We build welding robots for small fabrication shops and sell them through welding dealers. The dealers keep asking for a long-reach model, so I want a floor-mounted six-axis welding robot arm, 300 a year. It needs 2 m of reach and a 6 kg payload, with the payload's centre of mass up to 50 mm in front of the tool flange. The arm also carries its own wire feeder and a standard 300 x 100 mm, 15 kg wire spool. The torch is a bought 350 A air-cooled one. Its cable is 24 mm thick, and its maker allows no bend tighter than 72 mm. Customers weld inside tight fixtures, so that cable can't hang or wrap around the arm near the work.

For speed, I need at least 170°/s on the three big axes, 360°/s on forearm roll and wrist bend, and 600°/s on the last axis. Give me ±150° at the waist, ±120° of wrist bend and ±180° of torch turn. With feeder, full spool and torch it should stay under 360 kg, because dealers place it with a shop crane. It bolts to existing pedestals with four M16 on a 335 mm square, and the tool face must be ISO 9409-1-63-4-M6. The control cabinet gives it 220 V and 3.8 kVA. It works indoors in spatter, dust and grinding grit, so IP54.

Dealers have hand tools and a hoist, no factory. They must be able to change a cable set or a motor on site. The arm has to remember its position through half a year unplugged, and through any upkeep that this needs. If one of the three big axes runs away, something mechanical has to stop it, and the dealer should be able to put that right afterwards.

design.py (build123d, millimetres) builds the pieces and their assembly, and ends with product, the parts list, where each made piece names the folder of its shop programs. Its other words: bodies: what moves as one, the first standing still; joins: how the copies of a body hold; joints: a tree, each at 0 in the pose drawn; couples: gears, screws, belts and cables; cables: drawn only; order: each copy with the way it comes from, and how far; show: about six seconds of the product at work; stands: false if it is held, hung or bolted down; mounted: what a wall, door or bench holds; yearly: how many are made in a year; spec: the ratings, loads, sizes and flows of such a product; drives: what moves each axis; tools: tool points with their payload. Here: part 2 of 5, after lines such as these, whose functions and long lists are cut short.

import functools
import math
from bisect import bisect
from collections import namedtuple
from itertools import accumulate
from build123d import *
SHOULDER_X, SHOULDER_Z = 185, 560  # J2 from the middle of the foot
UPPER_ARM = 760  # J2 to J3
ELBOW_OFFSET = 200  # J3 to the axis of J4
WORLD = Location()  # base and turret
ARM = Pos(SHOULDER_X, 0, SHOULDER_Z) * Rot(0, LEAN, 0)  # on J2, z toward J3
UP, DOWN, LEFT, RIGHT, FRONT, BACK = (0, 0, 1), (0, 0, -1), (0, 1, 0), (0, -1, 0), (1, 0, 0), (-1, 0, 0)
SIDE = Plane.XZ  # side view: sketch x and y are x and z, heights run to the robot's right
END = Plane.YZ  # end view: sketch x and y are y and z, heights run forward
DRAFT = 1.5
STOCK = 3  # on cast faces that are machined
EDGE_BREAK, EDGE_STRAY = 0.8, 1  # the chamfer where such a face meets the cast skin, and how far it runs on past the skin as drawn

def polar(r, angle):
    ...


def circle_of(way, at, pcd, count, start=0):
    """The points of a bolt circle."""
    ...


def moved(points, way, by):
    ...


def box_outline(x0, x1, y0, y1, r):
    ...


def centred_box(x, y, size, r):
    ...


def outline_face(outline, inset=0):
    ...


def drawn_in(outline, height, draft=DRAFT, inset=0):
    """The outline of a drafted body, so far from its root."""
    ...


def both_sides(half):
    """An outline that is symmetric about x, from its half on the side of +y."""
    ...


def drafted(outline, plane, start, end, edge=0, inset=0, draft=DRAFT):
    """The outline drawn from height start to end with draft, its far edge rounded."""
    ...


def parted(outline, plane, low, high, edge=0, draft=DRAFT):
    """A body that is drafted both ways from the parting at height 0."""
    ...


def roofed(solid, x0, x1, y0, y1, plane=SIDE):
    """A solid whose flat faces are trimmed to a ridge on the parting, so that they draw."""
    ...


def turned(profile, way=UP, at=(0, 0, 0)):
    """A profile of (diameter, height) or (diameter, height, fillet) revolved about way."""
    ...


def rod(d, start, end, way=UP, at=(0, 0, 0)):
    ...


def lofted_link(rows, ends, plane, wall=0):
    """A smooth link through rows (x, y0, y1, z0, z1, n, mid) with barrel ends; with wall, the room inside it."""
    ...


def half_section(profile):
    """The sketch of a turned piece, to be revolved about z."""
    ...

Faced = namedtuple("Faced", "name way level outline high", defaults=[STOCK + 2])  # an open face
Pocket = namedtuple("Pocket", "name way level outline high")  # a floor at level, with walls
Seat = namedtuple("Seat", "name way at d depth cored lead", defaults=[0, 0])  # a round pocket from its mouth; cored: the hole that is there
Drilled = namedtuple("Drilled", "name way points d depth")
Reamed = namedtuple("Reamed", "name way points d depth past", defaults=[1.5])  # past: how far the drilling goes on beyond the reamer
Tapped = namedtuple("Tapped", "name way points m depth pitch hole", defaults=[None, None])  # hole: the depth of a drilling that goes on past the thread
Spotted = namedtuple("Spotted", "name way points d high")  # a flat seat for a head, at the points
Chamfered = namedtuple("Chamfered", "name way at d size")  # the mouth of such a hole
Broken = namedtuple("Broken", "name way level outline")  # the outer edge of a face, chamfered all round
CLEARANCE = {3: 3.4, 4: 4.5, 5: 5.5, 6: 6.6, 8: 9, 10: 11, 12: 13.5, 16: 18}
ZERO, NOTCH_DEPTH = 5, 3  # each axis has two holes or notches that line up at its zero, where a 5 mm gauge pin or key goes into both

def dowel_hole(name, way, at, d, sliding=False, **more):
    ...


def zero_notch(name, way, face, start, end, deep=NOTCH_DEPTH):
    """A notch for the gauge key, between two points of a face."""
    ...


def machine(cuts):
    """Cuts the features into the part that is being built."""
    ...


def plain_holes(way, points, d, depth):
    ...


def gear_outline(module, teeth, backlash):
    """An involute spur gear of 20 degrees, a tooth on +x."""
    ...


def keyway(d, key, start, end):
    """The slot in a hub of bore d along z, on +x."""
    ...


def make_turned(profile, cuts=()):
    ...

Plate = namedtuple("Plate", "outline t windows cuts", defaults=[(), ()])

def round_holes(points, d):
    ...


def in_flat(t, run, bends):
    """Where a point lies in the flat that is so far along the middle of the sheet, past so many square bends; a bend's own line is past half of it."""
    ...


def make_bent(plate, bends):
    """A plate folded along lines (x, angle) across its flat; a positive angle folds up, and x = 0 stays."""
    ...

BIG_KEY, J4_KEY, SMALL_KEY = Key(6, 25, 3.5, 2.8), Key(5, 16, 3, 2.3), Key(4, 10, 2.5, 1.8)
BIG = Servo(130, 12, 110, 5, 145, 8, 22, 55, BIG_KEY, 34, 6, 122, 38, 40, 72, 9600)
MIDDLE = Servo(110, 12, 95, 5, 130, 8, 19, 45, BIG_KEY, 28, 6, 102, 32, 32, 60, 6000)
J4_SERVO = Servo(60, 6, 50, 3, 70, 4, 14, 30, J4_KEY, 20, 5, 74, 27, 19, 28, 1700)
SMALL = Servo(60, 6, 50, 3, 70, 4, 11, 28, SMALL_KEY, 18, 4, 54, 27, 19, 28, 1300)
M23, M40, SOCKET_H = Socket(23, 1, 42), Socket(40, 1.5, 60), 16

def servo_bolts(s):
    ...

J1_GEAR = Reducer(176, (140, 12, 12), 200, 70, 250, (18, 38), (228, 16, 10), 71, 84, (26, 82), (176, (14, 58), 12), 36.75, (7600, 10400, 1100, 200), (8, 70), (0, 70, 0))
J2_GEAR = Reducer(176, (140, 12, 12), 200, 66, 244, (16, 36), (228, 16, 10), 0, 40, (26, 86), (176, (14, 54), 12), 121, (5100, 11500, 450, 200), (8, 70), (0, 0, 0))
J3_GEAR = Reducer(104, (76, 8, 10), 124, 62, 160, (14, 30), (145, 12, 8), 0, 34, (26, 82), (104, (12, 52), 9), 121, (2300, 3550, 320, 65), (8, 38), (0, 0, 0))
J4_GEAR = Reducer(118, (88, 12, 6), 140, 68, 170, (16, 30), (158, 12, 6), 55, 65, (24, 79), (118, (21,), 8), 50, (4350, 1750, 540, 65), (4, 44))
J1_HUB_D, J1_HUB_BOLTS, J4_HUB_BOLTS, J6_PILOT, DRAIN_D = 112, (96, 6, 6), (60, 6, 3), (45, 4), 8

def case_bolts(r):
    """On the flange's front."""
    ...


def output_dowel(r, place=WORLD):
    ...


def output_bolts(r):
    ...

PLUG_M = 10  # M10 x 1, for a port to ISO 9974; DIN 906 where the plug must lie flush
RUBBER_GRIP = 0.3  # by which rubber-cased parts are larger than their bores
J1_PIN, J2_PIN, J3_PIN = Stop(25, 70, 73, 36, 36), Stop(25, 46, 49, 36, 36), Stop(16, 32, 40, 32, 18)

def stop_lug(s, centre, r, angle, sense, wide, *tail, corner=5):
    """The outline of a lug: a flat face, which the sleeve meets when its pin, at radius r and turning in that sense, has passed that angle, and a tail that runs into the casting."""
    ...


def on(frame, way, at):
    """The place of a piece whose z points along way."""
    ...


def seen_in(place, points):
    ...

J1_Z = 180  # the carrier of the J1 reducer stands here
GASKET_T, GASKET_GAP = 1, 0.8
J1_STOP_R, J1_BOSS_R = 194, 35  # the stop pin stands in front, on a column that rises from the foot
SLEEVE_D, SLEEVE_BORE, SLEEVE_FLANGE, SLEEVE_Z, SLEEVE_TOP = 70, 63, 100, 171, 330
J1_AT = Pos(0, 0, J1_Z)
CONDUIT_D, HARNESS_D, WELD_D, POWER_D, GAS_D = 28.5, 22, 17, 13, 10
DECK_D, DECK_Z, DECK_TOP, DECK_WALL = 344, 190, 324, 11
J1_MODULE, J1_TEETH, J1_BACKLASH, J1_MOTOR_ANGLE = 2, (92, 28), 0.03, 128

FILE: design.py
J1_CENTRES = J1_MODULE * sum(J1_TEETH) / 2
J1_MOTOR_XY = polar(J1_CENTRES, J1_MOTOR_ANGLE)
J1_SEAT_Z, CEILING = J1_Z + J1_GEAR.flange[1], 304
J1_SEAL = (SLEEVE_D, 85, 8)
DRUM_R, DRUM_RIGHT, DRUM_LEFT = 140, -40, 72  # shoulder drum
J2_Y, J2_MOTOR_Y, J2_FLOOR_Y = -60, 34, 10  # the reducer's output face, the motor's flange, the end of the grease room
J2_SEAT_Y = J2_Y + J2_GEAR.flange[1]
J2_STOP_R, J2_STOP_ANGLE, J2_LUG_Y = 182, 10, -54
J1_LUG_W, J1_HOOD_Z = 24, (208, 230)  # the stop lug of J1 hangs behind, from a hood that passes over the pin
J1_HOOD = [(-J1_STOP_R - 2, 0, 16), (-146, -58, 10), (-146, 58, 10)]  # from above
J1_LUG_SIDE = [(J1_LUG_W / 2 - 2, DECK_Z - STOCK + 2, 2), (J1_LUG_W / 2 + 3, J1_HOOD_Z[0] - 3, -3), (70, J1_HOOD_Z[0] + 7, 5), (70, J1_HOOD_Z[1] - 8, 5)]  # from behind
J2_RANGE, J2_ZERO_R = (-100, 157), 134
EYE_AT = (-86, -36, 452)
DECK_CLAMP = (0, -176, 262)
SPOOL_PAD_Y, SPOOL_BOLTS = 200, [(x, z) for x in (15, 85) for z in (250, 300)]

# A cable clamp: a saddle with a rubber block bonded into it, which it squeezes round the cables. holes: across, up, diameter
Clamp = namedtuple("Clamp", "size pitch holes")
LARGE_CLAMP = Clamp((68, 42), 92, [(13, 0, CONDUIT_D), (-21, 7, WELD_D), (-9, -13, GAS_D)])
SMALL_CLAMP = Clamp((42, 28), 66, [(-7, 0, WELD_D), (11, 0, GAS_D)])
DECK_CLAMP_AT = on(WORLD, RIGHT, DECK_CLAMP) * Rot(0, 0, 90)


def clamp_bolts(clamp, at=(0, 0, 0)):
    return [Vector(at) + (k * clamp.pitch / 2, 0, 0) for k in (1, -1)]


J2_LUGS = [stop_lug(J2_PIN, (SHOULDER_X, SHOULDER_Z), J2_STOP_R, 90 - end - J2_STOP_ANGLE, sense, 36, tail)  # the front one is a rib across the column's pocket
           for end, sense, tail in zip(J2_RANGE, (1, -1), ((14, 500, 16), (86, 386, 20)))]


def shoulder(y):
    return SHOULDER_X, y, SHOULDER_Z


COLUMN = [(SHOULDER_X, SHOULDER_Z, DRUM_R), (78, 300, 22), (138, 292, 24), (205, 440, 88)]
COLUMN_POCKET = [(90, 350, 14), (176, 346, 14), (250, 408, 10), (SHOULDER_X, SHOULDER_Z, -DRUM_R - 4), (86, 424, 12)]
HORN = [(-150, 312, 18), (-76, 312, 16), (EYE_AT[0] + 14, EYE_AT[2] - 4, 8), (EYE_AT[0] - 14, EYE_AT[2] - 4, 8), (-150, 420, -34), (-152, 365, 20)]  # carries the lifting eye, which takes one leg of the sling; the other goes round the shoulder
HORN_Y, HORN_EYE, HORN_HOLE = -56, (-147, 362), (-78, 416)  # its right side, with a cupped boss and a spare thread
J1_MOTOR = Pos(*J1_MOTOR_XY, DECK_TOP) * Rot(180, 0, 0)
J2_AT = on(WORLD, LEFT, shoulder(J2_Y))
J2_MOTOR = on(WORLD, RIGHT, shoulder(J2_MOTOR_Y)) * Rot(0, 0, -90)
J1_PLUGS = [(x, -84, DECK_TOP - 1) for x in (-34, 10)]
J2_PLUGS = [(SHOULDER_X, J2_MOTOR_Y, SHOULDER_Z + k * 79) for k in (1, -1)]


def servo_threads(s, place):
    return seen_in(place, moved(servo_bolts(s), UP, s.flange))


def case_threads(r, place):
    return seen_in(place, moved(case_bolts(r), UP, r.flange[1] - r.flange[0]))


CLAMP_PAD, CLAMP_PAD_ROOT = centred_box(*DECK_CLAMP[::2], (34, LARGE_CLAMP.pitch + 26), 12), -110
SPOOL_PAD, SPOOL_PAD_ROOT = box_outline(-6, 106, 230, 320, 12), 60
SKIRT_EDGE = both_sides([(0, 0, DECK_D / 2), (-DECK_D / 2 - 1.5, J1_LUG_W / 2 + 2, -2), (-J1_STOP_R - 12, J1_LUG_W / 2 - 2, 2), J1_HOOD[0]])
TURRET_CUTS = [
    Faced("Skirt", DOWN, DECK_Z, box_outline(-J1_STOP_R - 22, DECK_D / 2 + 2, -DECK_D / 2 - 2, DECK_D / 2 + 2, 2), 2 * STOCK + 1),
    Broken("Edge of the skirt", DOWN, DECK_Z, SKIRT_EDGE),
    Seat("Seat of the J1 reducer", DOWN, (0, 0, J1_SEAT_Z - STOCK - 1), J1_GEAR.flange_d + 14, STOCK + 1, J1_GEAR.body_d - 2 * STOCK),
    Seat("Pilot of the J1 reducer", DOWN, (0, 0, J1_SEAT_Z), J1_GEAR.body_d, 24, J1_GEAR.body_d - 2 * STOCK, 0.8),
    Seat("Seat of the lip seal", DOWN, (0, 0, CEILING - 1), J1_SEAL[1], J1_SEAL[2] + 2, SLEEVE_D + 6),
    Tapped("J1 case bolts", DOWN, case_threads(J1_GEAR, J1_AT), 10, 23),
    zero_notch("Zero of J1", DOWN, DECK_Z, (0, 15 - DECK_D / 2), (0, -DECK_D / 2 - 3)),
    Pocket("Face of the J1 motor", UP, DECK_TOP, centred_box(*J1_MOTOR_XY, (BIG.frame + 2, BIG.frame + 2), 12), 8),
    Seat("Pilot of the J1 motor", UP, (*J1_MOTOR_XY, DECK_TOP), BIG.pilot, 8, BIG.pilot - 2 * STOCK, 0.8),
    Tapped("J1 motor screws", UP, servo_threads(BIG, J1_MOTOR), 8, 12),  # blind: the grease room lies under one of them
    Faced("Face of the cable clamp", RIGHT, DECK_CLAMP[1], centred_box(*DECK_CLAMP[::2], (50, LARGE_CLAMP.pitch + 40), 2)),
    Broken("Edge of the cable clamp's pad", RIGHT, DECK_CLAMP[1], drawn_in(CLAMP_PAD, DECK_CLAMP[1] - CLAMP_PAD_ROOT)),
    Tapped("Cable clamp screws", RIGHT, seen_in(DECK_CLAMP_AT, clamp_bolts(LARGE_CLAMP)), 6, 10),
    Tapped("Spare thread of the horn", RIGHT, [(HORN_HOLE[0], HORN_Y, HORN_HOLE[1])], 8, 8),
    Spotted("Seats of the J1 grease plugs", UP, J1_PLUGS, 18, 8),
    Tapped("J1 grease plugs", UP, J1_PLUGS, PLUG_M, 21, 1),
    Spotted("Seat of the eye bolt", UP, [EYE_AT], 50, 8),
    Tapped("Eye bolt", UP, [EYE_AT], 12, 24),
    Seat("Seat of the J2 reducer", RIGHT, shoulder(DRUM_RIGHT - 1), J2_GEAR.flange_d + 4, J2_SEAT_Y - DRUM_RIGHT + 1, J2_GEAR.body_d - 2 * STOCK),
    Chamfered("Seat of the J2 reducer", RIGHT, shoulder(DRUM_RIGHT), J2_GEAR.flange_d + 4, EDGE_BREAK),
    Seat("Pilot of the J2 reducer", RIGHT, shoulder(J2_SEAT_Y), J2_GEAR.body_d, J2_FLOOR_Y - J2_SEAT_Y - 2, J2_GEAR.body_d - 2 * STOCK, 0.8),
    Tapped("J2 case bolts", RIGHT, case_threads(J2_GEAR, J2_AT), 10, 23),
    Reamed("Zero of J2", RIGHT, [(SHOULDER_X, DRUM_RIGHT, SHOULDER_Z - J2_ZERO_R)], ZERO, 10),
    Seat("Face of the J2 motor", LEFT, shoulder(J2_MOTOR_Y + STOCK + 1), 194, STOCK + 1, BIG.pilot - 2 * STOCK),
    Seat("Pilot of the J2 motor", RIGHT, shoulder(J2_FLOOR_Y), BIG.pilot, J2_MOTOR_Y - J2_FLOOR_Y + 1, BIG.pilot - 2 * STOCK),  # in one set-up with the reducer's
    Chamfered("Pilot of the J2 motor", LEFT, shoulder(J2_MOTOR_Y), BIG.pilot, 0.8),
    Tapped("J2 motor screws", LEFT, servo_threads(BIG, J2_MOTOR), 8, 15),
    Tapped("J2 grease plugs", LEFT, J2_PLUGS, PLUG_M, J2_MOTOR_Y - J2_FLOOR_Y + 2, 1),
    Faced("Face of the spool bracket", LEFT, SPOOL_PAD_Y, box_outline(-8, 108, 228, 322, 2)),
    Broken("Edge of the spool bracket's pad", LEFT, SPOOL_PAD_Y, drawn_in(SPOOL_PAD, SPOOL_PAD_Y - SPOOL_PAD_ROOT)),
    Tapped("Spool bracket screws", LEFT, [(x, SPOOL_PAD_Y, z) for x, z in SPOOL_BOLTS], 10, 20),
]


@functools.cache
def turret_skin():
    low, top = DECK_Z - 5.5, DECK_TOP + 6
    with BuildPart() as skin:
        add(roofed(turned([(0, low), (DECK_D, low), (DECK_D - 4, top + 4, 36), (0, top + 4)]), -200, 200, low, top))
        lug = drafted([*J1_LUG_SIDE, (0, J1_HOOD_Z[1] - 10, 10), *((-y, z, r) for y, z, r in J1_LUG_SIDE[::-1])], END, -130, -230, draft=0) & drafted(J1_HOOD, Plane.XY, low, top, draft=0)
        add(roofed(lug, -300, 0, low, top))
        fillet(skin.edges(Select.NEW), 2)
        add(roofed(drafted([(0, 0, 70), (*J1_MOTOR_XY, 86), (-90, 0, 74)], Plane.XY, 236, top, draft=0), -200, 200, 240, top))  # lobe under the J1 motor
        fillet(skin.edges(Select.NEW), 8)
        add(parted(COLUMN, SIDE, -DRUM_LEFT, -DRUM_RIGHT, 6))
        add([drafted(COLUMN_POCKET, SIDE, side, k * 7, 8, draft=3) for side, k in ((-DRUM_LEFT, -1), (-DRUM_RIGHT, 1))], mode=Mode.SUBTRACT)
        add(parted([*((x, z, r + 9) for x, z, r in J2_LUGS[0][1:]), (90, 440, 20), (80, 600, 20)], SIDE, -8, -DRUM_RIGHT - 2, 4))  # ear of the rear stop
        add([drafted([(x, z, r + 1.2) for x, z, r in lug], SIDE, 0, -J2_LUG_Y, 2, draft=1.2) for lug in J2_LUGS])
        fillet(skin.edges(Select.NEW), 3)
        add(parted(HORN, SIDE, -8, -HORN_Y, 6))
        add(turned([(0, -4), (37, -4), (35, 5, 2), (24, 5, 1.5), (21, 1, 1), (0, 1)], RIGHT, (HORN_EYE[0], HORN_Y, HORN_EYE[1])))
        add(drafted(CLAMP_PAD, SIDE, -CLAMP_PAD_ROOT, STOCK - DECK_CLAMP[1]))
        fillet(skin.edges(Select.NEW), 5)
        add(drafted(SPOOL_PAD, SIDE, -SPOOL_PAD_ROOT, -SPOOL_PAD_Y - STOCK))
        fillet(skin.edges(Select.NEW), 8)
    return skin.part


@functools.cache
def turret_rooms():
    """The gear room of J1 with the hollow of the skirt; the grease room of J2 with the well of its motor."""
    low, ring, body, pilot = DECK_Z - 4 * STOCK, J1_GEAR.flange_d + 4, J1_GEAR.body_d, BIG.pilot - 2 * STOCK
    with BuildPart() as under:
        add(turned([(ring, low), (DECK_D - 2 * DECK_WALL, low), (DECK_D - 2 * DECK_WALL - 4, CEILING + 4, 24), (ring + 4, CEILING + 8, 8)]))
        add(rod(BIG.pcd + 2 * BIG.m, 246, DECK_TOP, UP, (*J1_MOTOR_XY, 0)), mode=Mode.SUBTRACT)  # boss round the J1 pinion, which takes the motor's screws
        add(drafted(box_outline(-DECK_D / 2, -ring / 2 + 16, -44, 44, 4), Plane.XY, J1_HOOD_Z[0], DECK_TOP, draft=0), mode=Mode.SUBTRACT)  # ties the hood to the reducer's seat
        add(rod(ring + 20, low, J1_SEAT_Z - STOCK))
        add(turned([(0, low), (body - 2 * STOCK, low), (body - 2 * STOCK, J1_SEAT_Z + 16), (body + 6, J1_SEAT_Z + 24), (body + 4, CEILING, 6), (SLEEVE_D + 6, CEILING), (SLEEVE_D + 6, DECK_TOP + 10), (0, DECK_TOP + 10)]))
        add(turned([(0, 255), (pilot - 16, 255, 6), (pilot, CEILING), (pilot, DECK_TOP + 10), (0, DECK_TOP + 10)], UP, (*J1_MOTOR_XY, 0)))
    body = J2_GEAR.body_d - 2 * STOCK
    drum = turned([(0, DRUM_RIGHT), (J2_GEAR.flange_d - 2, DRUM_RIGHT), (J2_GEAR.flange_d - 3, J2_SEAT_Y - STOCK), (body, J2_SEAT_Y - STOCK), (body, J2_FLOOR_Y), (pilot, J2_FLOOR_Y), (pilot, J2_MOTOR_Y + STOCK), (184, J2_MOTOR_Y + STOCK),
                   (206, J2_MOTOR_Y - 6, 5), (2 * DRUM_R - 30, J2_MOTOR_Y - 6, 8), (2 * DRUM_R - 26, DRUM_LEFT), (0, DRUM_LEFT)], LEFT, shoulder(0))
    return under.part, drum


def make_turret():
    with BuildPart() as turret:
        add(turret_skin())
        add(turret_rooms(), mode=Mode.SUBTRACT)
        machine(TURRET_CUTS)
    return turret.part


# Spur gears: module, teeth, backlash, the blank's profile, where the teeth begin and end, holes, and the motor whose shaft and key it takes
Spur = namedtuple("Spur", "module teeth backlash profile face cuts motor", defaults=[(), None])


def wheel_of(module, teeth, backlash, wide, web, hub_d, bolts, bore):
    """A gear that is centred on a reducer's input, which ends at z = 0."""
    tip, rim = module * (teeth + 2), module * teeth - 12 * module
    dish = [(rim, wide), (rim - 2 * (wide - web), web)] if web < wide else []
    return Spur(module, teeth, backlash, [(hub_d, -2, 0.5), (tip, -2, 0.5), (tip, wide, 0.5), *dish, (bore, web, 0.5), (bore, 0), (hub_d, 0)], (-2, wide),
                [Drilled("Screws", UP, circle_of(UP, (0, 0, web), *bolts[:2]), CLEARANCE[bolts[2]], web + 1)])


def pinion_of(module, teeth, backlash, s, hub, face, washer):
    """A pinion that stands on the shoulder of a motor's shaft, in the motor's coordinates."""
    tip, low, seat = module * (teeth + 2), s.pilot_h + 1, s.shaft_l + 1
    return Spur(module, teeth, backlash, [(s.shaft, low, 0.5), (hub, low, 0.5), (hub, face[0]), (tip, face[0], 0.5), (tip, face[1], 0.5), (washer + 2, face[1], 0.5), (washer + 2, seat), (s.shaft, seat)], face, (), s)


# Centre gear and input gear come from the reducer's maker, with ground flanks
END_WASHER = (28, 3)
J1_WHEEL = wheel_of(J1_MODULE, J1_TEETH[0], J1_BACKLASH, 18, 11, J1_HUB_D, J1_HUB_BOLTS, 76)
J1_PINION = pinion_of(J1_MODULE, J1_TEETH[1], J1_BACKLASH, BIG, 38, (43, 65), END_WASHER[0])
J1_INPUT = J1_AT * Rot(0, 0, J1_MOTOR_ANGLE + 180 / J1_TEETH[0])  # a gap faces the pinion's tooth


def make_spur(gear):
    with BuildPart() as wheel:
        revolve(half_section(gear.profile), Axis.Z)
        with BuildSketch(Plane.XY.offset(gear.face[0])):
            Circle(gear.module * (gear.teeth + 4) / 2)
            add(gear_outline(gear.module, gear.teeth, gear.backlash), mode=Mode.SUBTRACT)
        extrude(amount=gear.face[1] - gear.face[0], mode=Mode.SUBTRACT)
        if gear.motor:
            add(keyway(gear.motor.shaft, gear.motor.key, 0, gear.face[1]), mode=Mode.SUBTRACT)
        machine(gear.cuts)
    return wheel.part


PINION_WASHER = [(CLEARANCE[BIG.end_m], 0), (END_WASHER[0], 0), END_WASHER, (CLEARANCE[BIG.end_m], END_WASHER[1])]


def make_lip_seal(d, outside, wide):
    """Its open side, toward the grease, is at the top."""
    s = min((outside - d) / 15, 1)
    return make_turned([(d + 3 * s, 0), (outside + RUBBER_GRIP * s, 0, 0.8 * s), (outside + RUBBER_GRIP * s, wide, 0.8 * s), (outside - 4 * s, wide), (outside - 4 * s, 2 * s), (d + 7 * s, 2 * s), (d + 6 * s, wide - s),
                        (d + 2 * s, wide - s), (d, wide - 2 * s), (d, wide - 3 * s)])


def make_eye_bolt():
    with BuildPart() as eye:
        revolve(half_section([(0, -20.5), (12, -20.5, 1), (12, 0), (30, 0), (30, 4), (18, 10), (0, 10)]), Axis.Z)
        with Locations(Location((0, 0, 26), (90, 0, 0))):
            Torus(21, 6)
    return eye.part


# ---------------------------------------------------------------- upper arm
ARM_PLANE = Plane(origin=(0, 0, 0), x_dir=UP, z_dir=LEFT)
ARM_PARTING, ARM_WALL, HUB_R, HEAD_R = -128, 9, 128, 80
ARM_ROWS = [(*row, ARM_PARTING) for row in [  # height, rear and front edge, outer and inner side, squareness
    (-HUB_R, -HUB_R, HUB_R, -160, -66, (7, 5)), (60, -122, 116, -160, -66, (7, 5)), (110, -121, 84, -163, -66, (7, 4.5)), (160, -121, 50, -168, -67, (6, 4)), (250, -124, 22, -177, -72, (5, 3.5)),
    (400, -128, 6, -186, -83, (4, 3.2)), (550, -124, 4, -188, -96, (4, 3.2)), (640, -112, 24, -186, -104, (5, 3.5)), (700, -96, 58, -184, -106, (6, 4)), (UPPER_ARM + HEAD_R, -HEAD_R, HEAD_R, -184, -106, (7, 5))]]
J3_Y, REGISTER = -102, 4  # the output face of the J3 reducer; depth of the registers
J3_RANGE, J3_STOP_R, J3_STOP_ANGLE, J3_LUG_Y = (-90, 80), 112, 230, -100
J3_ZERO_R, ZERO_LUG_R = 90, 10

# An end of the arm: its reducer, height, the output's face, the boss, the seat of the bolts, the window behind its cap, and the lug with its zero hole
ArmEnd = namedtuple("ArmEnd", "name gear z y boss_d seat_y side_y window cap_d zero_y zero_z")
ARM_ENDS = [ArmEnd("J2", J2_GEAR, 0, J2_Y, 200, -82, -160, 172, 204, -76, -J2_ZERO_R), ArmEnd("J3", J3_GEAR, UPPER_ARM, J3_Y, 124, -122, -184, 100, 128, -106, UPPER_ARM + J3_ZERO_R)]
ARM_EARTH = (0, ARM_ENDS[0].seat_y, 34)  # the earth screw, on the bare seat of the J2 bolts
CAP_T, CAP_SINK = 3, 6
# Behind the shoulder cap the base harness meets the arm harness, in nine coded connectors on a bracket. They are small enough for the ports, the conduit elbows and the glands' threads
COUPLER, COUPLER_NOSE, COUPLER_L, COUPLER_BARB = (16, 9), (14, 7, 9), (8, 11, 14), 0.4  # lengths: the socket behind the bracket and through it, and the plug's body
RACK_T, RACK_W, RACK_FOOT, RACK_H, RACK_Z, RACK_PITCH = 2, 44, 14, 69, -36, (19, 13)
RACK_AT = on(WORLD, RIGHT, (RACK_FOOT, ARM_ENDS[0].seat_y, RACK_Z)) * Rot(0, 0, 180)  # in the arm; its leg stands on x = 0
RACK_BOLTS, RACK_SLOTS = [(0, k * 14, 0) for k in (1, -1)], [(RACK_PITCH[0] * i, RACK_PITCH[1] * j) for i in (1, 2, 3) for j in (-1, 0, 1)]
# The mouths of the two stop pins' sockets lie at the bottom of wells, in which the pins are free to bend
ARM_STOPS = [(polar(J2_STOP_R, J2_STOP_ANGLE)[1], -92, polar(J2_STOP_R, J2_STOP_ANGLE)[0]), (polar(J3_STOP_R, J3_STOP_ANGLE)[0], -126, UPPER_ARM + polar(J3_STOP_R, J3_STOP_ANGLE)[1])]
STOP_BOSS_R, J2_WELL, J3_WELL = 29, (12, 20, 30), (38, 22)  # the well of J2: offset and radius of its rear end, and its depth; that of J3: diameter and depth
ARM_CLAMPS, ARM_PORTS, FITTING_M, PORT_BOSS_R = [(-57, -177, 229), (-57, -188, 620)], [(-14, -169, 168), (-18, -188, 654)], 32, 24  # the harness runs inside the arm between its ports


def arm_bolts(end):
    return seen_in(on(WORLD, LEFT, (0, end.seat_y, end.z)), output_bolts(end.gear))


def cap_bolts(end, at=(0, 0, 0), way=UP):
    return circle_of(way, at, (end.window + end.cap_d) / 2, 6)


ARM_CUTS = [
    *(cut for e in ARM_ENDS for cut in (
        Seat(f"Boss of {e.name}", LEFT, (0, e.y + REGISTER + 2 * STOCK, e.z), e.boss_d + 6, 2 * STOCK),
        Seat(f"Register of {e.name}", LEFT, (0, e.y + REGISTER, e.z), e.gear.out_d, REGISTER, 0, 0.8),
        Drilled(f"Bolts of {e.name}", LEFT, moved(arm_bolts(e), LEFT, e.y - e.seat_y), CLEARANCE[e.gear.out_bolts[2]], e.y - e.seat_y + STOCK + 1),
        Seat(f"Seat of the {e.name} cap", RIGHT, (0, e.side_y - 4, e.z), e.cap_d + 1, CAP_SINK + 4, e.window),
        Seat(f"Seat of the {e.name} bolts", RIGHT, (0, e.seat_y - STOCK, e.z), e.window - 2, STOCK),
        Tapped(f"Screws of the {e.name} cap", RIGHT, cap_bolts(e, (0, e.side_y + CAP_SINK, e.z), RIGHT), 5, 11),
        Tapped(f"Grease outlet of {e.name}", RIGHT, [(0, e.seat_y, e.z)], PLUG_M, 11, 1, e.y - e.seat_y + 1),
        dowel_hole(f"Dowel of {e.name}", LEFT, output_dowel(e.gear, Pos(0, e.y, e.z)), e.gear.dowel[0], past=0),
        Reamed(f"Zero of {e.name}", LEFT, [(0, e.zero_y, e.zero_z)], ZERO, e.zero_y - ARM_PARTING + 2, 0))),
    Tapped("Earth and connector bracket screws", RIGHT, [ARM_EARTH, *seen_in(RACK_AT, RACK_BOLTS)], 5, 10),
    Pocket("Well of the J2 stop pin", LEFT, ARM_STOPS[0][1], [(*ARM_STOPS[0][::2], STOP_BOSS_R + 1), (ARM_STOPS[0][0] - J2_WELL[0], ARM_STOPS[0][2], J2_WELL[1])], J2_WELL[2]),
    Seat("Well of the J3 stop pin", LEFT, moved(ARM_STOPS[1:], LEFT, J3_WELL[1] + STOCK)[0], J3_WELL[0], J3_WELL[1] + STOCK),
    *(Seat(f"Socket of the {e.name} stop pin", LEFT, at, s.d, s.socket, 0, 0.8) for e, s, at in zip(ARM_ENDS, (J2_PIN, J3_PIN), ARM_STOPS)),
    *(Pocket(f"Face of cable clamp {k + 1}", RIGHT, y, centred_box(x, z, (SMALL_CLAMP.pitch + 50, 38), 11), STOCK + 1) for k, (x, y, z) in enumerate(ARM_CLAMPS)),
    Tapped("Cable clamp screws", RIGHT, [p for at in ARM_CLAMPS for p in clamp_bolts(SMALL_CLAMP, at)], 6, 12),
    *(Seat(f"Face of port {k + 1}", RIGHT, (x, y - STOCK - 1, z), 2 * PORT_BOSS_R + 14, STOCK + 1) for k, (x, y, z) in enumerate(ARM_PORTS)),
    Tapped("Conduit fittings", RIGHT, ARM_PORTS, FITTING_M, 19, 1.5),
]


def arm_boss(outline, y, edge=0):
    """A boss that rises from the arm's parting to y."""
    return drafted(outline, SIDE, -ARM_PARTING, -y, edge)


@functools.cache
def arm_skin():
    with BuildPart() as skin:
        add(lofted_link(ARM_ROWS, (HUB_R, HEAD_R), ARM_PLANE))
        for e in ARM_ENDS:
            add(arm_boss([(0, e.z, e.boss_d / 2 + 1.5)], e.y + REGISTER + STOCK))
        fillet(skin.edges(Select.NEW), 5)
        (x, y, z), j3 = ARM_STOPS
        add(arm_boss([(x, z, STOP_BOSS_R)], y + STOCK).fuse(arm_boss([(x, z, STOP_BOSS_R)], y - J2_PIN.socket - 12, 18)))
        add(arm_boss([(*j3[::2], STOP_BOSS_R - 2)], j3[1] + J3_WELL[1], 2))
        fillet(skin.edges(Select.NEW), 5)
        pads, ports = [centred_box(x, z, (SMALL_CLAMP.pitch + 24, 30), 10) for x, _, z in ARM_CLAMPS], [(x, z, PORT_BOSS_R) for x, _, z in ARM_PORTS]
        pads[1][1:2] = [ports[1], (ports[1][0] - PORT_BOSS_R - 14, pads[1][1][1] + 22, -12)]  # the upper clamp and port share a pad
        add([arm_boss(pad, y - STOCK) for pad, (_, y, _) in zip(pads, ARM_CLAMPS)])
        fillet(skin.edges(Select.NEW), 8)
        add(arm_boss(ports[:1], ARM_PORTS[0][1] - STOCK))
        fillet(skin.edges(Select.NEW), 5)
        add([arm_boss([(0, e.zero_z, ZERO_LUG_R), (0, e.zero_z - math.copysign(24, e.zero_z), ZERO_LUG_R + 3)], e.zero_y) for e in ARM_ENDS])
    return skin.part


@functools.cache
def arm_room():
    with BuildPart() as room:
        add(lofted_link(ARM_ROWS, (HUB_R, HEAD_R), ARM_PLANE, ARM_WALL))
        for e in ARM_ENDS:
            add(turned([(0, e.y), (e.boss_d, e.y), (e.window + 4, e.seat_y - STOCK, 4), (0, e.seat_y - STOCK)], LEFT, (0, 0, e.z)), mode=Mode.SUBTRACT)
            add(turned([(0, e.side_y), (e.cap_d + 10, e.side_y), (e.cap_d + 2, e.side_y + 22, 4), (0, e.side_y + 22)], LEFT, (0, 0, e.z)), mode=Mode.SUBTRACT)
            add(rod(e.window, e.side_y - 2, e.side_y + 24, LEFT, (0, 0, e.z)))
        add(turned([(0, J2_WELL[2]), (84, J2_WELL[2]), (80, -14, 6), (64, -22), (60, -J2_PIN.socket - 12, 10), (0, -J2_PIN.socket - 12)], LEFT, ARM_STOPS[0]), mode=Mode.SUBTRACT)  # backs the well and the socket of J2
        add(turned([(0, J3_WELL[1]), (58, J3_WELL[1]), (56, -8), (42, -64), (0, -64)], LEFT, ARM_STOPS[1]), mode=Mode.SUBTRACT)  # a column from wall to wall holds the pin of J3
        add([turned([(0, 0), (24, 0), (18, -20, 4), (0, -20)], RIGHT, p) for at in ARM_CLAMPS for p in clamp_bolts(SMALL_CLAMP, at)], mode=Mode.SUBTRACT)
    return room.part

def make_upper_arm():
    with BuildPart() as arm:
        add(arm_skin())
        add(arm_room(), mode=Mode.SUBTRACT)
        machine(ARM_CUTS)
    return arm.part


SHOULDER_CAP, ELBOW_CAP = (Plate([(0, 0, e.cap_d / 2)], CAP_T, round_holes(cap_bolts(e), CLEARANCE[5])) for e in ARM_ENDS)
SHOULDER_GASKET, ELBOW_GASKET = (Plate(cap.outline, GASKET_T, [*cap.windows, [(0, 0, e.window / 2)]]) for cap, e in zip((SHOULDER_CAP, ELBOW_CAP), ARM_ENDS))
RACK_BENDS = [(in_flat(RACK_T, RACK_FOOT, 0.5), 90)]
RACK = Plate(box_outline(-7, in_flat(RACK_T, RACK_FOOT + RACK_H - RACK_T / 2, 1), -RACK_W / 2, RACK_W / 2, 2), RACK_T,
             [*round_holes(RACK_BOLTS, CLEARANCE[5]), *(centred_box(in_flat(RACK_T, RACK_FOOT + high - RACK_T / 2, 1), y, (COUPLER[0] + 0.2, COUPLER[1] + 0.2), 1) for high, y in RACK_SLOTS)])


def make_harness_socket():
    """Its collar lies on the bracket at z = 0, and a barb on each of its thin long walls catches behind it."""
    (wide, high), (rear, front, _) = COUPLER, COUPLER_L
    with BuildPart() as socket:
        with BuildSketch(Plane.XY.offset(-rear)):
            RectangleRounded(wide, high, 2)
        extrude(amount=rear + front)
        with BuildSketch():
            Rectangle(wide - 4, high + 2)
        extrude(amount=-1.5)
        with BuildSketch(END):
            Polygon((-high / 2 - 0.1 - COUPLER_BARB, RACK_T + 0.05), (high / 2 + 0.1 + COUPLER_BARB, RACK_T + 0.05), (high / 2, RACK_T + 3), (-high / 2, RACK_T + 3), align=None)
        extrude(amount=2, both=True)
        with BuildSketch(Plane.XY.offset(front)):
            RectangleRounded(*COUPLER_NOSE[:2], 1)
        extrude(amount=-front, mode=Mode.SUBTRACT)
    return socket.part


def make_harness_plug():
    with BuildPart() as plug:
        with BuildSketch():
            RectangleRounded(*COUPLER, 2)
        extrude(amount=COUPLER_L[2])
        with BuildSketch():
            RectangleRounded(COUPLER_NOSE[0] + 0.04, COUPLER_NOSE[1] + 0.04, 1)
        extrude(amount=-COUPLER_NOSE[2])
    return plug.part


BLOCK_T, SQUEEZE, SLIT, SADDLE_T, SADDLE_W = 12, 1, 0.4, 2, 20
CLAMPS = [(LARGE_CLAMP, DECK_CLAMP_AT), *((SMALL_CLAMP, on(ARM, RIGHT, at)) for at in ARM_CLAMPS)]


def clamp_block(clamp):
    """Each hole is slit toward the pad, so that the block goes over cables that have their plugs on."""
    outline, r = centred_box(0, 0, clamp.size, 2), SLIT
    for x, y, d in sorted(clamp.holes):
        side, mouth = SLIT / 2 + r, r - clamp.size[1] / 2
        throat = y - math.sqrt((d / 2 + r) ** 2 - side ** 2) - 0.02
        outline += [(x - side, mouth, r), (x - side, throat, r), (x, y, -d / 2), (x + side, throat, r), (x + side, mouth, r)]
    return Plate(outline, BLOCK_T)


def saddle(clamp):
    """The flat and the bends of a clamp's saddle."""
    top, leg = (clamp.size[0] + SADDLE_T) / 2, clamp.size[1] - SQUEEZE
    hole = in_flat(SADDLE_T, leg + clamp.pitch / 2, 2)
    return (Plate(centred_box(0, 0, (2 * hole + 18, SADDLE_W), 3), SADDLE_T, round_holes([(hole, 0), (-hole, 0)], CLEARANCE[6])),
            [(side * in_flat(SADDLE_T, run, k + 0.5), angle) for k, (run, angle) in enumerate([(top, 90), (top + leg, -90)]) for side in (1, -1)][::-1])


# ---------------------------------------------------------------- timing belts of J4, J5 and J6: HTD 5M
BELT_PITCH, BELT_W, BELT_LAND, BELT_BACK, BELT_TOOTH = 5, 9, 0.57, 1.17, [(1.4, 0), (1.35, 1), (0.6, 1.9)]  # half a tooth: width, depth
PULLEY_FACE, PULLEY_RIM, MOTOR_PLATE_T, TAKE_UP = 10.5, 1, 5, 1.5
Belt = namedtuple("Belt", "centres teeth")  # teeth: of the driven pulley and of the motor's


def pitch_radius(teeth):
    return teeth * BELT_PITCH / math.tau


def pulley_section(teeth):
    tip = pitch_radius(teeth) - BELT_LAND
    with BuildSketch() as shape:
        Circle(tip)
        with PolarLocations(tip + 0.9, teeth, 180 / teeth):
            SlotOverall(6.1, 3.2, mode=Mode.SUBTRACT)
    return shape.sketch


def belt_runs(belt):
    """Half the pitch line: round the first pulley, straight, and round the second."""
    first, second = map(pitch_radius, belt.teeth)
    slope = math.asin((first - second) / belt.centres)
    return first * (math.pi / 2 + slope), belt.centres * math.cos(slope), second * (math.pi / 2 - slope)


def belt_length(belt):
    return round(2 * sum(belt_runs(belt)))


def make_belt(belt):
    (first, second), (wrap, straight, _), length = map(pitch_radius, belt.teeth), belt_runs(belt), belt_length(belt)

    def point(s, out):
        """So far along the pitch line from the back of the first pulley, so far outside it."""
        side, s = (1, s) if s < length / 2 else (-1, length - s)
        share = min(max(s - wrap, 0) / straight, 1)
        x, y = polar(first + share * (second - first) + out, 180 - math.degrees(min(s, wrap) / first + max(s - wrap - straight, 0) / second))
        return x + share * belt.centres, side * y

    tooth = [(-w, depth) for w, depth in BELT_TOOTH] + BELT_TOOTH[::-1]
    with BuildPart() as loop:
        with BuildSketch():
            add(outline_face([(0, 0, first + BELT_BACK), (belt.centres, 0, second + BELT_BACK)]))
            Polygon(*[point((k + 0.5) * BELT_PITCH + w, -BELT_LAND - depth) for k in range(length // BELT_PITCH) for w, depth in tooth][::-1], align=None, mode=Mode.SUBTRACT)
        extrude(amount=BELT_W / 2, both=True)
    return loop.part


def motor_plate(outline, bolts, slack=TAKE_UP):
    """It carries a motor of the 60 frame, and slides along x: by slack toward the driven pulley, and back to tension the belt."""
    return Plate(outline, MOTOR_PLATE_T, [[(0, 0, SMALL.pilot / 2 + 0.15)], *([(x + k, y, CLEARANCE[5] / 2) for k in (TAKE_UP, -slack)] for x, y in bolts)],
                 [Tapped("Motor screws", UP, circle_of(UP, (0, 0, MOTOR_PLATE_T), SMALL.pcd, 4, 45), 4, MOTOR_PLATE_T + 1.5)])


# ---------------------------------------------------------------- elbow, with the drives of J3 and J4
ELBOW_RIGHT, ELBOW_LEFT, SHELF_Z = -84, 30, 108
ELBOW_SIDE = [(0, 0, 102), (95, -45, 20), (163, 110, 30), (168, 235, 25), (132, 235, 25), (72, 140, -35), (-61, 89, 16)]
ELBOW_WINDOW = [(118, 22, 10), (146, 78, 10), (104, 78, 10)]  # the core leaves here
ELBOW_HOLLOW, ELBOW_WALL = [(112, -8, 9), (160, 92, 8), (158, 158, 8), (128, 158, 8), (72, 140, -47), (50, 85, 7), (0, 0, -90)], 12
J3_BOSS_Y, J3_MOTOR_Y, J3_FLOOR_Y, J3_SEAT_Y = -94, -12, -36, J3_Y + J3_GEAR.flange[1]
ROLL_R, ROLL_FRONT, GEAR_FACE_X, GEAR_FLOOR_X = 103, 199, 105, 138  # the drum of J4, and the dry room of its belt
J4_X, J4_BELT, J4_SLACK = 196, Belt(114.1, (48, 30)), 7  # the reducer's output face; the centres of a 425 mm belt, and how far the motor slides in to take it
J4_SEAT_X, J4_END_X = J4_X - J4_GEAR.flange[1], J4_X - J4_GEAR.length - 2
J4_CENTRES, J4_PLATE_BOLTS = J4_BELT.centres, [(x, j * 41) for x in (-8, 16) for j in (1, -1)]
GEAR_ROOM, GEAR_RIM, GEAR_COVER_T, LID_T = (55, 36), (72, 52), 10, 5  # radii about J4 and about its motor
COVER_DOWEL, COVER_DOWEL_DEPTH, TENSION_X = (6, 24), 8, 113  # two dowels locate cover and lid; the tension screw bears on the end of the belt's room
JUNCTION_AT, JUNCTION_SIZE = (150, -94, 192), (92, 116)
FINGER_Z, FINGER_X, FINGER_W, FINGER_T = 298, (117, 245), 36, 8
J3_LUGS = [stop_lug(J3_PIN, (0, 0), J3_STOP_R, J3_STOP_ANGLE + end, sense, 26, tail) for end, sense, tail in zip(J3_RANGE, (-1, 1), ((-34, 92, 16), (100, -26, 18)))]


def roll_axis(x, y=0, z=0):
    return x, y, ELBOW_OFFSET + z


def gear_hull(radii, z=0):
    return [(0, z, radii[0]), (J4_CENTRES, z, radii[1])]


def on_gear_rim(angles, motor=0):
    return [(motor * J4_CENTRES + y, z) for a in angles for y, z in [polar((GEAR_ROOM[motor] + GEAR_RIM[motor]) / 2, a)]]


J3_AT, J3_MOTOR = on(WORLD, LEFT, (0, J3_Y, 0)), on(WORLD, RIGHT, (0, J3_MOTOR_Y, 0)) * Rot(0, 0, 90)  # in the elbow
J4_AT, GEAR_COVER_AT = on(WORLD, BACK, roll_axis(J4_X)), on(WORLD, BACK, roll_axis(GEAR_FACE_X - GASKET_GAP))
J4_MOTOR = on(WORLD, FRONT, roll_axis(GEAR_FACE_X - GASKET_GAP - GEAR_COVER_T - MOTOR_PLATE_T, J4_CENTRES)) * Rot(0, 0, 180)
J3_PLUGS = [(k * 65, J3_MOTOR_Y, 0) for k in (1, -1)]
GEAR_COVER_BOLTS = on_gear_rim((150, 210)) + on_gear_rim((30, -30), 1) + [(y, k * z) for y, z in ((36, 58), (76, 51)) for k in (1, -1)]
COVER_DOWELS, TENSION_SEAT = on_gear_rim((100, 260)), roll_axis(TENSION_X, J4_CENTRES + GEAR_RIM[1] - 2)
JUNCTION_BOLTS = [(i * (JUNCTION_SIZE[0] / 2 - 9), j * (JUNCTION_SIZE[1] / 2 - 9)) for i in (1, -1) for j in (1, -1)]
SHELF_BOLTS = [(x, y, SHELF_Z) for y in (-47, 5) for x in (-45, 10)]
FINGER_BOLTS = [roll_axis(x, 0, FINGER_Z - ELBOW_OFFSET) for x in (130, 156)]
JUNCTION_PAD = on(WORLD, RIGHT, JUNCTION_AT)
ELBOW_CUTS = [
    Seat("Seat of the J3 reducer", RIGHT, (0, J3_BOSS_Y, 0), J3_GEAR.flange_d + 2, J3_SEAT_Y - J3_BOSS_Y, J3_GEAR.body_d - 2 * STOCK),
    Seat("Pilot of the J3 reducer", RIGHT, (0, J3_SEAT_Y, 0), J3_GEAR.body_d, J3_FLOOR_Y - J3_SEAT_Y, MIDDLE.pilot - 2 * STOCK, 0.8),
    Tapped("J3 case bolts", RIGHT, case_threads(J3_GEAR, J3_AT), 8, 21),
    Reamed("Zero of J3", RIGHT, [(0, J3_BOSS_Y, J3_ZERO_R)], ZERO, 10),
    Faced("Face of the junction box", RIGHT, JUNCTION_AT[1], centred_box(*JUNCTION_AT[::2], (JUNCTION_SIZE[0] + 24, JUNCTION_SIZE[1] + 12), 2), 10),
    Tapped("Junction box screws", RIGHT, seen_in(JUNCTION_PAD, JUNCTION_BOLTS), 5, 11),
    Seat("Face of the J3 motor", LEFT, (0, J3_MOTOR_Y + STOCK + 1, 0), 154, STOCK + 1, MIDDLE.pilot - 2 * STOCK),
    Seat("Pilot of the J3 motor", RIGHT, (0, J3_FLOOR_Y, 0), MIDDLE.pilot, J3_MOTOR_Y - J3_FLOOR_Y + 1, MIDDLE.pilot - 2 * STOCK, 0.3),  # in one set-up with the reducer's
    Chamfered("Pilot of the J3 motor", LEFT, (0, J3_MOTOR_Y, 0), MIDDLE.pilot, 0.8),
    Tapped("J3 motor screws", LEFT, servo_threads(MIDDLE, J3_MOTOR), 8, 15),
    Tapped("J3 grease plugs", LEFT, J3_PLUGS, PLUG_M, J3_MOTOR_Y - J3_FLOOR_Y, 1),
    Faced("Front", FRONT, ROLL_FRONT, centred_box(0, ELBOW_OFFSET, (2 * ROLL_R + 4, 2 * ROLL_R + 4), 2), 2 * STOCK),
    Seat("Seat of the J4 reducer", FRONT, roll_axis(ROLL_FRONT), J4_GEAR.flange_d + 1, ROLL_FRONT - J4_SEAT_X, J4_GEAR.body_d - 2 * STOCK),
    Seat("Pilot of the J4 reducer", FRONT, roll_axis(J4_SEAT_X), J4_GEAR.body_d + 0.1, J4_SEAT_X - J4_END_X, 2 * GEAR_ROOM[0] - 4, 0.8),
    Tapped("J4 case screws", FRONT, case_threads(J4_GEAR, J4_AT), 6, 18),
    zero_notch("Zero of J4", FRONT, ROLL_FRONT, (J4_GEAR.flange_d / 2 - 3, ELBOW_OFFSET), (ROLL_R + 1, ELBOW_OFFSET)),
    Spotted("Seat of the tension screw", LEFT, [TENSION_SEAT], 10, STOCK),
    Faced("Face of the gear cover", BACK, GEAR_FACE_X, box_outline(-ROLL_R, J4_CENTRES + GEAR_RIM[1] + 2, ELBOW_OFFSET - GEAR_RIM[0] - 2, ELBOW_OFFSET + ROLL_R, 2), 2 * STOCK),
    Tapped("Gear cover screws", BACK, [roll_axis(GEAR_FACE_X, *p) for p in GEAR_COVER_BOLTS], 5, 12.5),
    Reamed("Dowels of the gear cover", BACK, [roll_axis(GEAR_FACE_X, *p) for p in COVER_DOWELS], COVER_DOWEL[0], COVER_DOWEL_DEPTH),
    Pocket("Shelf", UP, SHELF_Z, box_outline(-74, 40, ELBOW_RIGHT + 6, ELBOW_LEFT + 4, 11), 2 * STOCK),
    Tapped("Feeder bracket screws", UP, SHELF_BOLTS, 8, 19),
    Faced("Seat of the stop finger", UP, FINGER_Z, box_outline(GEAR_FACE_X, ROLL_FRONT, -40, 40, 2), 2 * STOCK),
    Tapped("Stop finger screws", UP, FINGER_BOLTS, 8, 14),
]


@functools.cache
def elbow_skin():
    rear, front = GEAR_FACE_X - 5, ROLL_FRONT + 5
    with BuildPart() as skin:
        add(parted(ELBOW_SIDE, SIDE, -ELBOW_LEFT, -ELBOW_RIGHT, 12))
        add(roofed(turned([(0, rear), (2 * ROLL_R - 34, rear), (2 * ROLL_R, rear + 24, 20), (2 * ROLL_R - 6, front), (0, front)], FRONT, roll_axis(0)), rear, front, 0, 400))
        add(roofed(drafted(gear_hull(GEAR_RIM, ELBOW_OFFSET), END, rear, GEAR_FLOOR_X + 14, draft=0), rear, GEAR_FLOOR_X + 14, 0, 400))
        add(drafted([(0, 0, 92), (0, J3_ZERO_R, ZERO_LUG_R)], SIDE, 60, -J3_BOSS_Y, 2))
        fillet(skin.edges(Select.NEW), 4)
        add(drafted(centred_box(*JUNCTION_AT[::2], (JUNCTION_SIZE[0] + 5, JUNCTION_SIZE[1] + 6), 13), SIDE, 0, STOCK - JUNCTION_AT[1], draft=1.2))
        fillet(skin.edges(Select.NEW), 3)
        add(parted(box_outline(-66, 32, 80, SHELF_Z + 5, 5), SIDE, 4 - ELBOW_LEFT, -ELBOW_RIGHT - 14, 2))
        fillet(skin.edges(Select.NEW), 5)
        add([parted([(x, z, r + 2) for x, z, r in lug], SIDE, 12 - ELBOW_LEFT, -J3_LUG_Y, 2, 1.2) for lug in J3_LUGS])
    return skin.part


@functools.cache
def elbow_rooms():
    """The rooms of J3 and of J4, and the hollow between them."""
    body, pilot = J3_GEAR.body_d - 2 * STOCK, MIDDLE.pilot - 2 * STOCK
    j3 = turned([(0, J3_BOSS_Y), (J3_GEAR.flange_d - 4, J3_BOSS_Y), (J3_GEAR.flange_d - 4, J3_SEAT_Y - STOCK), (body, J3_SEAT_Y - STOCK), (body, J3_FLOOR_Y - STOCK), (pilot, J3_FLOOR_Y - STOCK), (pilot, J3_MOTOR_Y + STOCK),
                 (158, J3_MOTOR_Y + STOCK, 2), (162, ELBOW_LEFT), (0, ELBOW_LEFT)], LEFT)
    steps = [(J4_GEAR.body_d, J4_END_X + STOCK, J4_SEAT_X + STOCK), (J4_GEAR.flange_d + 1, J4_SEAT_X + STOCK, ROLL_FRONT + 6)]
    with BuildPart() as j4:
        add([rod(d - 2 * STOCK, start, end, FRONT, roll_axis(0)) for d, start, end in steps])
        add(drafted(gear_hull(GEAR_ROOM, ELBOW_OFFSET), END, GEAR_FACE_X - 6, GEAR_FLOOR_X, draft=0))
    with BuildPart() as hollow:
        add(parted(ELBOW_HOLLOW, SIDE, ELBOW_WALL - ELBOW_LEFT, -ELBOW_RIGHT - ELBOW_WALL, 4, 0.5))
        add(rod(J4_GEAR.flange_d + 20, 0, ROLL_FRONT, FRONT, roll_axis(0)), mode=Mode.SUBTRACT)
        add(drafted(ELBOW_WINDOW, SIDE, -ELBOW_LEFT, 0, draft=0))
    return j3, j4.part, hollow.part


def make_elbow():
    with BuildPart() as elbow:
        add(elbow_skin())
        add(elbow_rooms(), mode=Mode.SUBTRACT)
        machine(ELBOW_CUTS)
    return elbow.part


J4_PULLEY_WEB, J4_PULLEY_HUB, J4_PULLEY_TEETH_Z, J4_PULLEY_SCREW_Z = 4, 28, (23, 37), 14
J4_BELT_X = J4_X - J4_GEAR.input[1] - J4_PULLEY_WEB + PULLEY_RIM + PULLEY_FACE / 2
J4_PULLEY_BOLTS = circle_of(UP, (0, 0, J4_PULLEY_WEB), *J4_HUB_BOLTS[:2])


def make_j4_input_pulley():
    """It is centred on the reducer's input, which ends at z = 0."""
    high = J4_PULLEY_WEB - PULLEY_RIM
    low = high - PULLEY_FACE - PULLEY_RIM
    with BuildPart() as pulley:
        extrude(Pos(0, 0, high) * pulley_section(J4_BELT.teeth[0]), -PULLEY_FACE)
        add([rod(2 * pitch_radius(J4_BELT.teeth[0]) + 5, z, z + PULLEY_RIM) for z in (low, high)])
        revolve(half_section([(0, low), (J4_GEAR.input_d + 1, low), (J4_GEAR.input_d, low + 0.5), (J4_GEAR.input_d, 0), (J4_GEAR.bore, 0), (J4_GEAR.bore, J4_PULLEY_WEB), (0, J4_PULLEY_WEB)]), Axis.Z, mode=Mode.SUBTRACT)
        plain_holes(UP, J4_PULLEY_BOLTS, CLEARANCE[3], J4_PULLEY_WEB)
    return pulley.part


def make_j4_motor_pulley():
    """It stands on the shoulder of the motor's shaft. It has no flanges and a chamfered end, over which the slack belt is hooked."""
    (start, end), tip = J4_PULLEY_TEETH_Z, 2 * (pitch_radius(J4_BELT.teeth[1]) - BELT_LAND)
    with BuildPart() as pulley:
        add(rod(J4_PULLEY_HUB, J4_SERVO.pilot_h + 1, start))
        extrude(Pos(0, 0, start) * pulley_section(J4_BELT.teeth[1]), end - start)
        revolve(half_section([(tip - 3, end), (tip + 1, end - 2), (tip + 1, end)]), Axis.Z, mode=Mode.SUBTRACT)
        add([rod(J4_SERVO.shaft, 0, end), keyway(J4_SERVO.shaft, J4_KEY, 0, end), rod(4, 0, J4_PULLEY_HUB, LEFT, (0, 0, J4_PULLEY_SCREW_Z))], mode=Mode.SUBTRACT)
    return pulley.part


# The drive flange is centred on the reducer's output and screwed to it, and touches nothing else that is fixed but the guide tube, with its seal. The neck stands on its face at z = 0
DRIVE_D, DRIVE_T, DRIVE_WELL, NECK_BOLT_CIRCLE = 160, 12, (100, 6), (144, 8, 22.5)
TUBE_D, TUBE_BORE, TUBE_FLANGE, TUBE_L = 53, 50, (72, 4), 121  # guides the cables through J4
DRIVE_X, TUBE_SEAL = ROLL_FRONT + 1 + DRIVE_T, (TUBE_D, 68, 7)
DRIVE_BACK, TUBE_SEAL_Z = J4_X - DRIVE_X, -DRIVE_WELL[1] - TUBE_SEAL[2]
DRIVE_FLANGE = [(DRIVE_WELL[0], 0, 0.5), (DRIVE_D - 0.15, 0, 0.8), (DRIVE_D - 0.15, -DRIVE_T, 0.5), (J4_GEAR.out_d + 10, -DRIVE_T), (J4_GEAR.out_d + 10, DRIVE_BACK - REGISTER, 0.5), (J4_GEAR.out_d + 0.02, DRIVE_BACK - REGISTER, 0.8),
                (J4_GEAR.out_d + 0.02, DRIVE_BACK), (J4_GEAR.bore + 1, DRIVE_BACK, 1), (J4_GEAR.bore + 1, TUBE_SEAL_Z), (TUBE_SEAL[1], TUBE_SEAL_Z), (TUBE_SEAL[1], -DRIVE_WELL[1], 0.8), (DRIVE_WELL[0], -DRIVE_WELL[1])]
DRIVE_BOLTS, DRIVE_DOWEL = moved(output_bolts(J4_GEAR), DOWN, DRIVE_WELL[1]), Vector(-NECK_BOLT_CIRCLE[0] / 2, 0, 0)
DRIVE_CUTS = [
    Drilled("Output screws", UP, DRIVE_BOLTS, CLEARANCE[6], 0.1 - DRIVE_BACK - DRIVE_WELL[1]),
    Tapped("Neck screws", UP, circle_of(UP, (0, 0, 0), *NECK_BOLT_CIRCLE), 6, DRIVE_T + 2),
    dowel_hole("Dowel of the neck", UP, DRIVE_DOWEL, 6),
    dowel_hole("Dowel of the J4 output", DOWN, output_dowel(J4_GEAR, Pos(0, 0, DRIVE_BACK)), J4_GEAR.dowel[0]),
]

TUBE_BOLTS = circle_of(UP, (0, 0, 0), 63, 4, 45)
GUIDE_TUBE = [(TUBE_BORE, TUBE_FLANGE[1], 1), (*TUBE_FLANGE, 0.5), (TUBE_FLANGE[0], 0, 0.5), (TUBE_D, 0), (TUBE_D, 3 - TUBE_L), (TUBE_D - 1.6, -TUBE_L), (TUBE_BORE, -TUBE_L, 0.3)]
GUIDE_TUBE_CUTS = [Drilled("Screws", UP, moved(TUBE_BOLTS, UP, TUBE_FLANGE[1]), CLEARANCE[4], TUBE_FLANGE[1] + 1)]

# The gear cover carries the motor, and has a window that shows the input's pulley and both spans of the belt to their middles. Through it the belt is laid on, checked and changed; the lid then shuts it, and carries the guide tube
BELT_WINDOW = [(0, 0, 52), (51, -27, 11), (51, 27, 11)]
LID_OUTLINE, LID_BOLTS = [(0, 0, GEAR_RIM[0]), (60, -34, 13), (60, 34, 13)], on_gear_rim((70, 125, 180, 235, 290)) + [(67, -30), (67, 30)]
COVER_SINK, J4_PLATE_SIZE, J4_TAB = (10, 5.5), (74, 96), (67, 20, 30)  # the tab of the tension screw: how far out, how wide and how long
GEAR_COVER = Plate(gear_hull(GEAR_RIM), GEAR_COVER_T, [], [
    Pocket("Window of the belt", UP, -0.5, BELT_WINDOW, GEAR_COVER_T + 0.5),
    Seat("Way of the motor's pulley", UP, (J4_CENTRES + (TAKE_UP - J4_SLACK) / 2, 0, GEAR_COVER_T), 58, GEAR_COVER_T + 0.5),
    Spotted("Seats of the cover screws", UP, [(*p, GEAR_COVER_T - COVER_SINK[1]) for p in GEAR_COVER_BOLTS], *COVER_SINK),
    Drilled("Cover screws", UP, [(*p, GEAR_COVER_T - COVER_SINK[1]) for p in GEAR_COVER_BOLTS], CLEARANCE[5], GEAR_COVER_T - COVER_SINK[1] + 0.5),
    Drilled("Dowels", UP, [(*p, GEAR_COVER_T) for p in COVER_DOWELS], COVER_DOWEL[0] + 0.1, GEAR_COVER_T + 0.5),
    Tapped("Lid and motor plate screws", UP, [(*p, GEAR_COVER_T) for p in LID_BOLTS + [(J4_CENTRES - x, z) for x, z in J4_PLATE_BOLTS]], 5, GEAR_COVER_T + 1.5)])
GEAR_GASKET = Plate(GEAR_COVER.outline, GASKET_T, [gear_hull(GEAR_ROOM), *round_holes(GEAR_COVER_BOLTS, CLEARANCE[5]), *round_holes(COVER_DOWELS, CLEARANCE[6])])
BELT_LID = Plate(LID_OUTLINE, LID_T, [[(0, 0, TUBE_D / 2 + 0.1)], *round_holes(LID_BOLTS, CLEARANCE[5])],
                 [Drilled("Dowels", UP, [(*p, LID_T) for p in COVER_DOWELS], COVER_DOWEL[0] + 0.1, LID_T + 0.5), Tapped("Tube screws", UP, moved(TUBE_BOLTS, UP, LID_T), 4, LID_T + 1.5)])
LID_GASKET = Plate(LID_OUTLINE, GASKET_T, [BELT_WINDOW, *round_holes(LID_BOLTS, CLEARANCE[5]), *round_holes(COVER_DOWELS, CLEARANCE[6])])
J4_TAB_END, J4_PLATE_BENDS = -in_flat(MOTOR_PLATE_T, J4_TAB[0] + J4_TAB[2], 1), [(-in_flat(MOTOR_PLATE_T, J4_TAB[0], 0.5), 90)]
J4_PLATE_SIDE = [(J4_PLATE_SIZE[0] / 2 - 16, J4_PLATE_SIZE[1] / 2 - 16, 16), (16 - J4_PLATE_SIZE[0] / 2, J4_PLATE_SIZE[1] / 2 - 16, 16), (-J4_PLATE_SIZE[0] / 2 - 10, J4_TAB[1] / 2 + 8, -8), (J4_TAB_END + 4, J4_TAB[1] / 2 - 4, 4)]
J4_MOTOR_PLATE = motor_plate(J4_PLATE_SIDE + [(x, -y, r) for x, y, r in J4_PLATE_SIDE[::-1]], J4_PLATE_BOLTS, J4_SLACK)
TENSION_THREAD = Tapped("Tension screw", BACK, [(-J4_TAB[0] - MOTOR_PLATE_T / 2, 0, TENSION_X - J4_MOTOR.position.X)], 5, MOTOR_PLATE_T + 1.5)
TENSION_L = 25


def make_j4_motor_plate():
    with BuildPart() as plate:
        add(make_bent(J4_MOTOR_PLATE, J4_PLATE_BENDS))
        machine([TENSION_THREAD])
    return plate.part


STOP_FINGER = Plate(box_outline(*FINGER_X, -FINGER_W / 2, FINGER_W / 2, 6), FINGER_T, round_holes(FINGER_BOLTS, CLEARANCE[8]))

# The junction box, where the arm harness parts: two glands let out the leads of J3, J4 and the feeder, and between them is the socket of the wrist harness
JUNCTION_H, JUNCTION_TOP, JUNCTION_SEAT = 36, box_outline(-44, 28, -42, 42, 10), 10
JUNCTION_NOTCH = 11  # the screws lie in notches that run out through the corners
FITTING_AT, GLAND_M = (3, 0, JUNCTION_H), 20
GLANDS = [(3 - JUNCTION_SIZE[0] / 2, y, 16) for y in (28, 0, -28)]
JUNCTION_CUTS = [
    Faced("Joint face", DOWN, 0, centred_box(0, 0, (JUNCTION_SIZE[0] + 4, JUNCTION_SIZE[1] + 4), 2)),
    Faced("Top", UP, JUNCTION_H, centred_box(-6, 0, (84, 100), 2), 2 * STOCK + 1),
    *(Pocket(f"Notch for screw {k + 1}", UP, JUNCTION_SEAT, [(x + math.copysign(out, x), y + math.copysign(out, y), JUNCTION_NOTCH / 2) for out in (0, JUNCTION_NOTCH / 2)], JUNCTION_H - JUNCTION_SEAT)
      for k, (x, y) in enumerate(JUNCTION_BOLTS)),
    Drilled("Screws", UP, [(*p, JUNCTION_SEAT) for p in JUNCTION_BOLTS], CLEARANCE[5], JUNCTION_SEAT + 1),
    Tapped("Conduit fitting", UP, [FITTING_AT], FITTING_M, 14, 1.5),
    Pocket("Seat of the glands and the socket", BACK, GLANDS[0][0], [(y, z, 14.5) for _, y, z in GLANDS[::2]], 4),
    Tapped("Glands and socket", BACK, GLANDS, GLAND_M, 13, 1.5),
]
JUNCTION_ROOM = (box_outline(-34, 38, -41, 41, 8), box_outline(-33, 24, -36, 36, 8), JUNCTION_H - 8)
JUNCTION_GASKET = Plate(centred_box(0, 0, JUNCTION_SIZE, 11), GASKET_T, [JUNCTION_ROOM[0], *round_holes(JUNCTION_BOLTS, CLEARANCE[5])])


def junction_skin():
    with BuildPart() as skin:
        loft([Pos(0, 0, z) * outline_face(o) for z, o in ((6, JUNCTION_GASKET.outline), (JUNCTION_H + STOCK, JUNCTION_TOP))])
        add(drafted(JUNCTION_GASKET.outline, Plane.XY, 6, -STOCK, draft=-DRAFT))
    return skin.part


def junction_room():
    with BuildPart() as room:
        loft([Pos(0, 0, z) * outline_face(o) for z, o in ((-STOCK, JUNCTION_ROOM[0]), (JUNCTION_ROOM[2], JUNCTION_ROOM[1]))])
        fillet(room.edges().group_by(Axis.Z)[-1], 3)
    return room.part


def make_junction_box():
    with BuildPart() as box:
        add(junction_skin())
        add(junction_room(), mode=Mode.SUBTRACT)
        machine(JUNCTION_CUTS)
    return box.part


GLAND_BORE, GLAND_L = 15, 22
WRIST_SOCKET_L, WRIST_PLUG_H, WRIST_PLUG_R, WRIST_PLUG_L = 16, 60, 20, 24  # the plug's swept back shell: its height above the socket's seat, its radius and its reach
FITTING_BORE, FITTING_R, FITTING_H, FITTING_L = 23, 32, 38, 46  # the bend's radius is four diameters of the thickest lead


def make_gland():
    with BuildPart() as gland:
        with BuildSketch():
            RegularPolygon(12, 6, major_radius=False)
        extrude(amount=4)
        revolve(half_section([(0, -7), (GLAND_M, -7, 0.8), (GLAND_M, 8), (24, 8, 0.5), (24, GLAND_L, 3), (0, GLAND_L)]), Axis.Z)
        Hole(GLAND_BORE / 2)
    return gland.part


def make_wrist_socket():
    with BuildPart() as socket:
        with BuildSketch():
            RegularPolygon(12, 6, major_radius=False)
        extrude(amount=4)
        revolve(half_section([(0, -7), (GLAND_M, -7, 0.8), (GLAND_M, 0), (M23.m, 0), (M23.m, WRIST_SOCKET_L, 0.5), (0, WRIST_SOCKET_L)]), Axis.Z)
    return socket.part
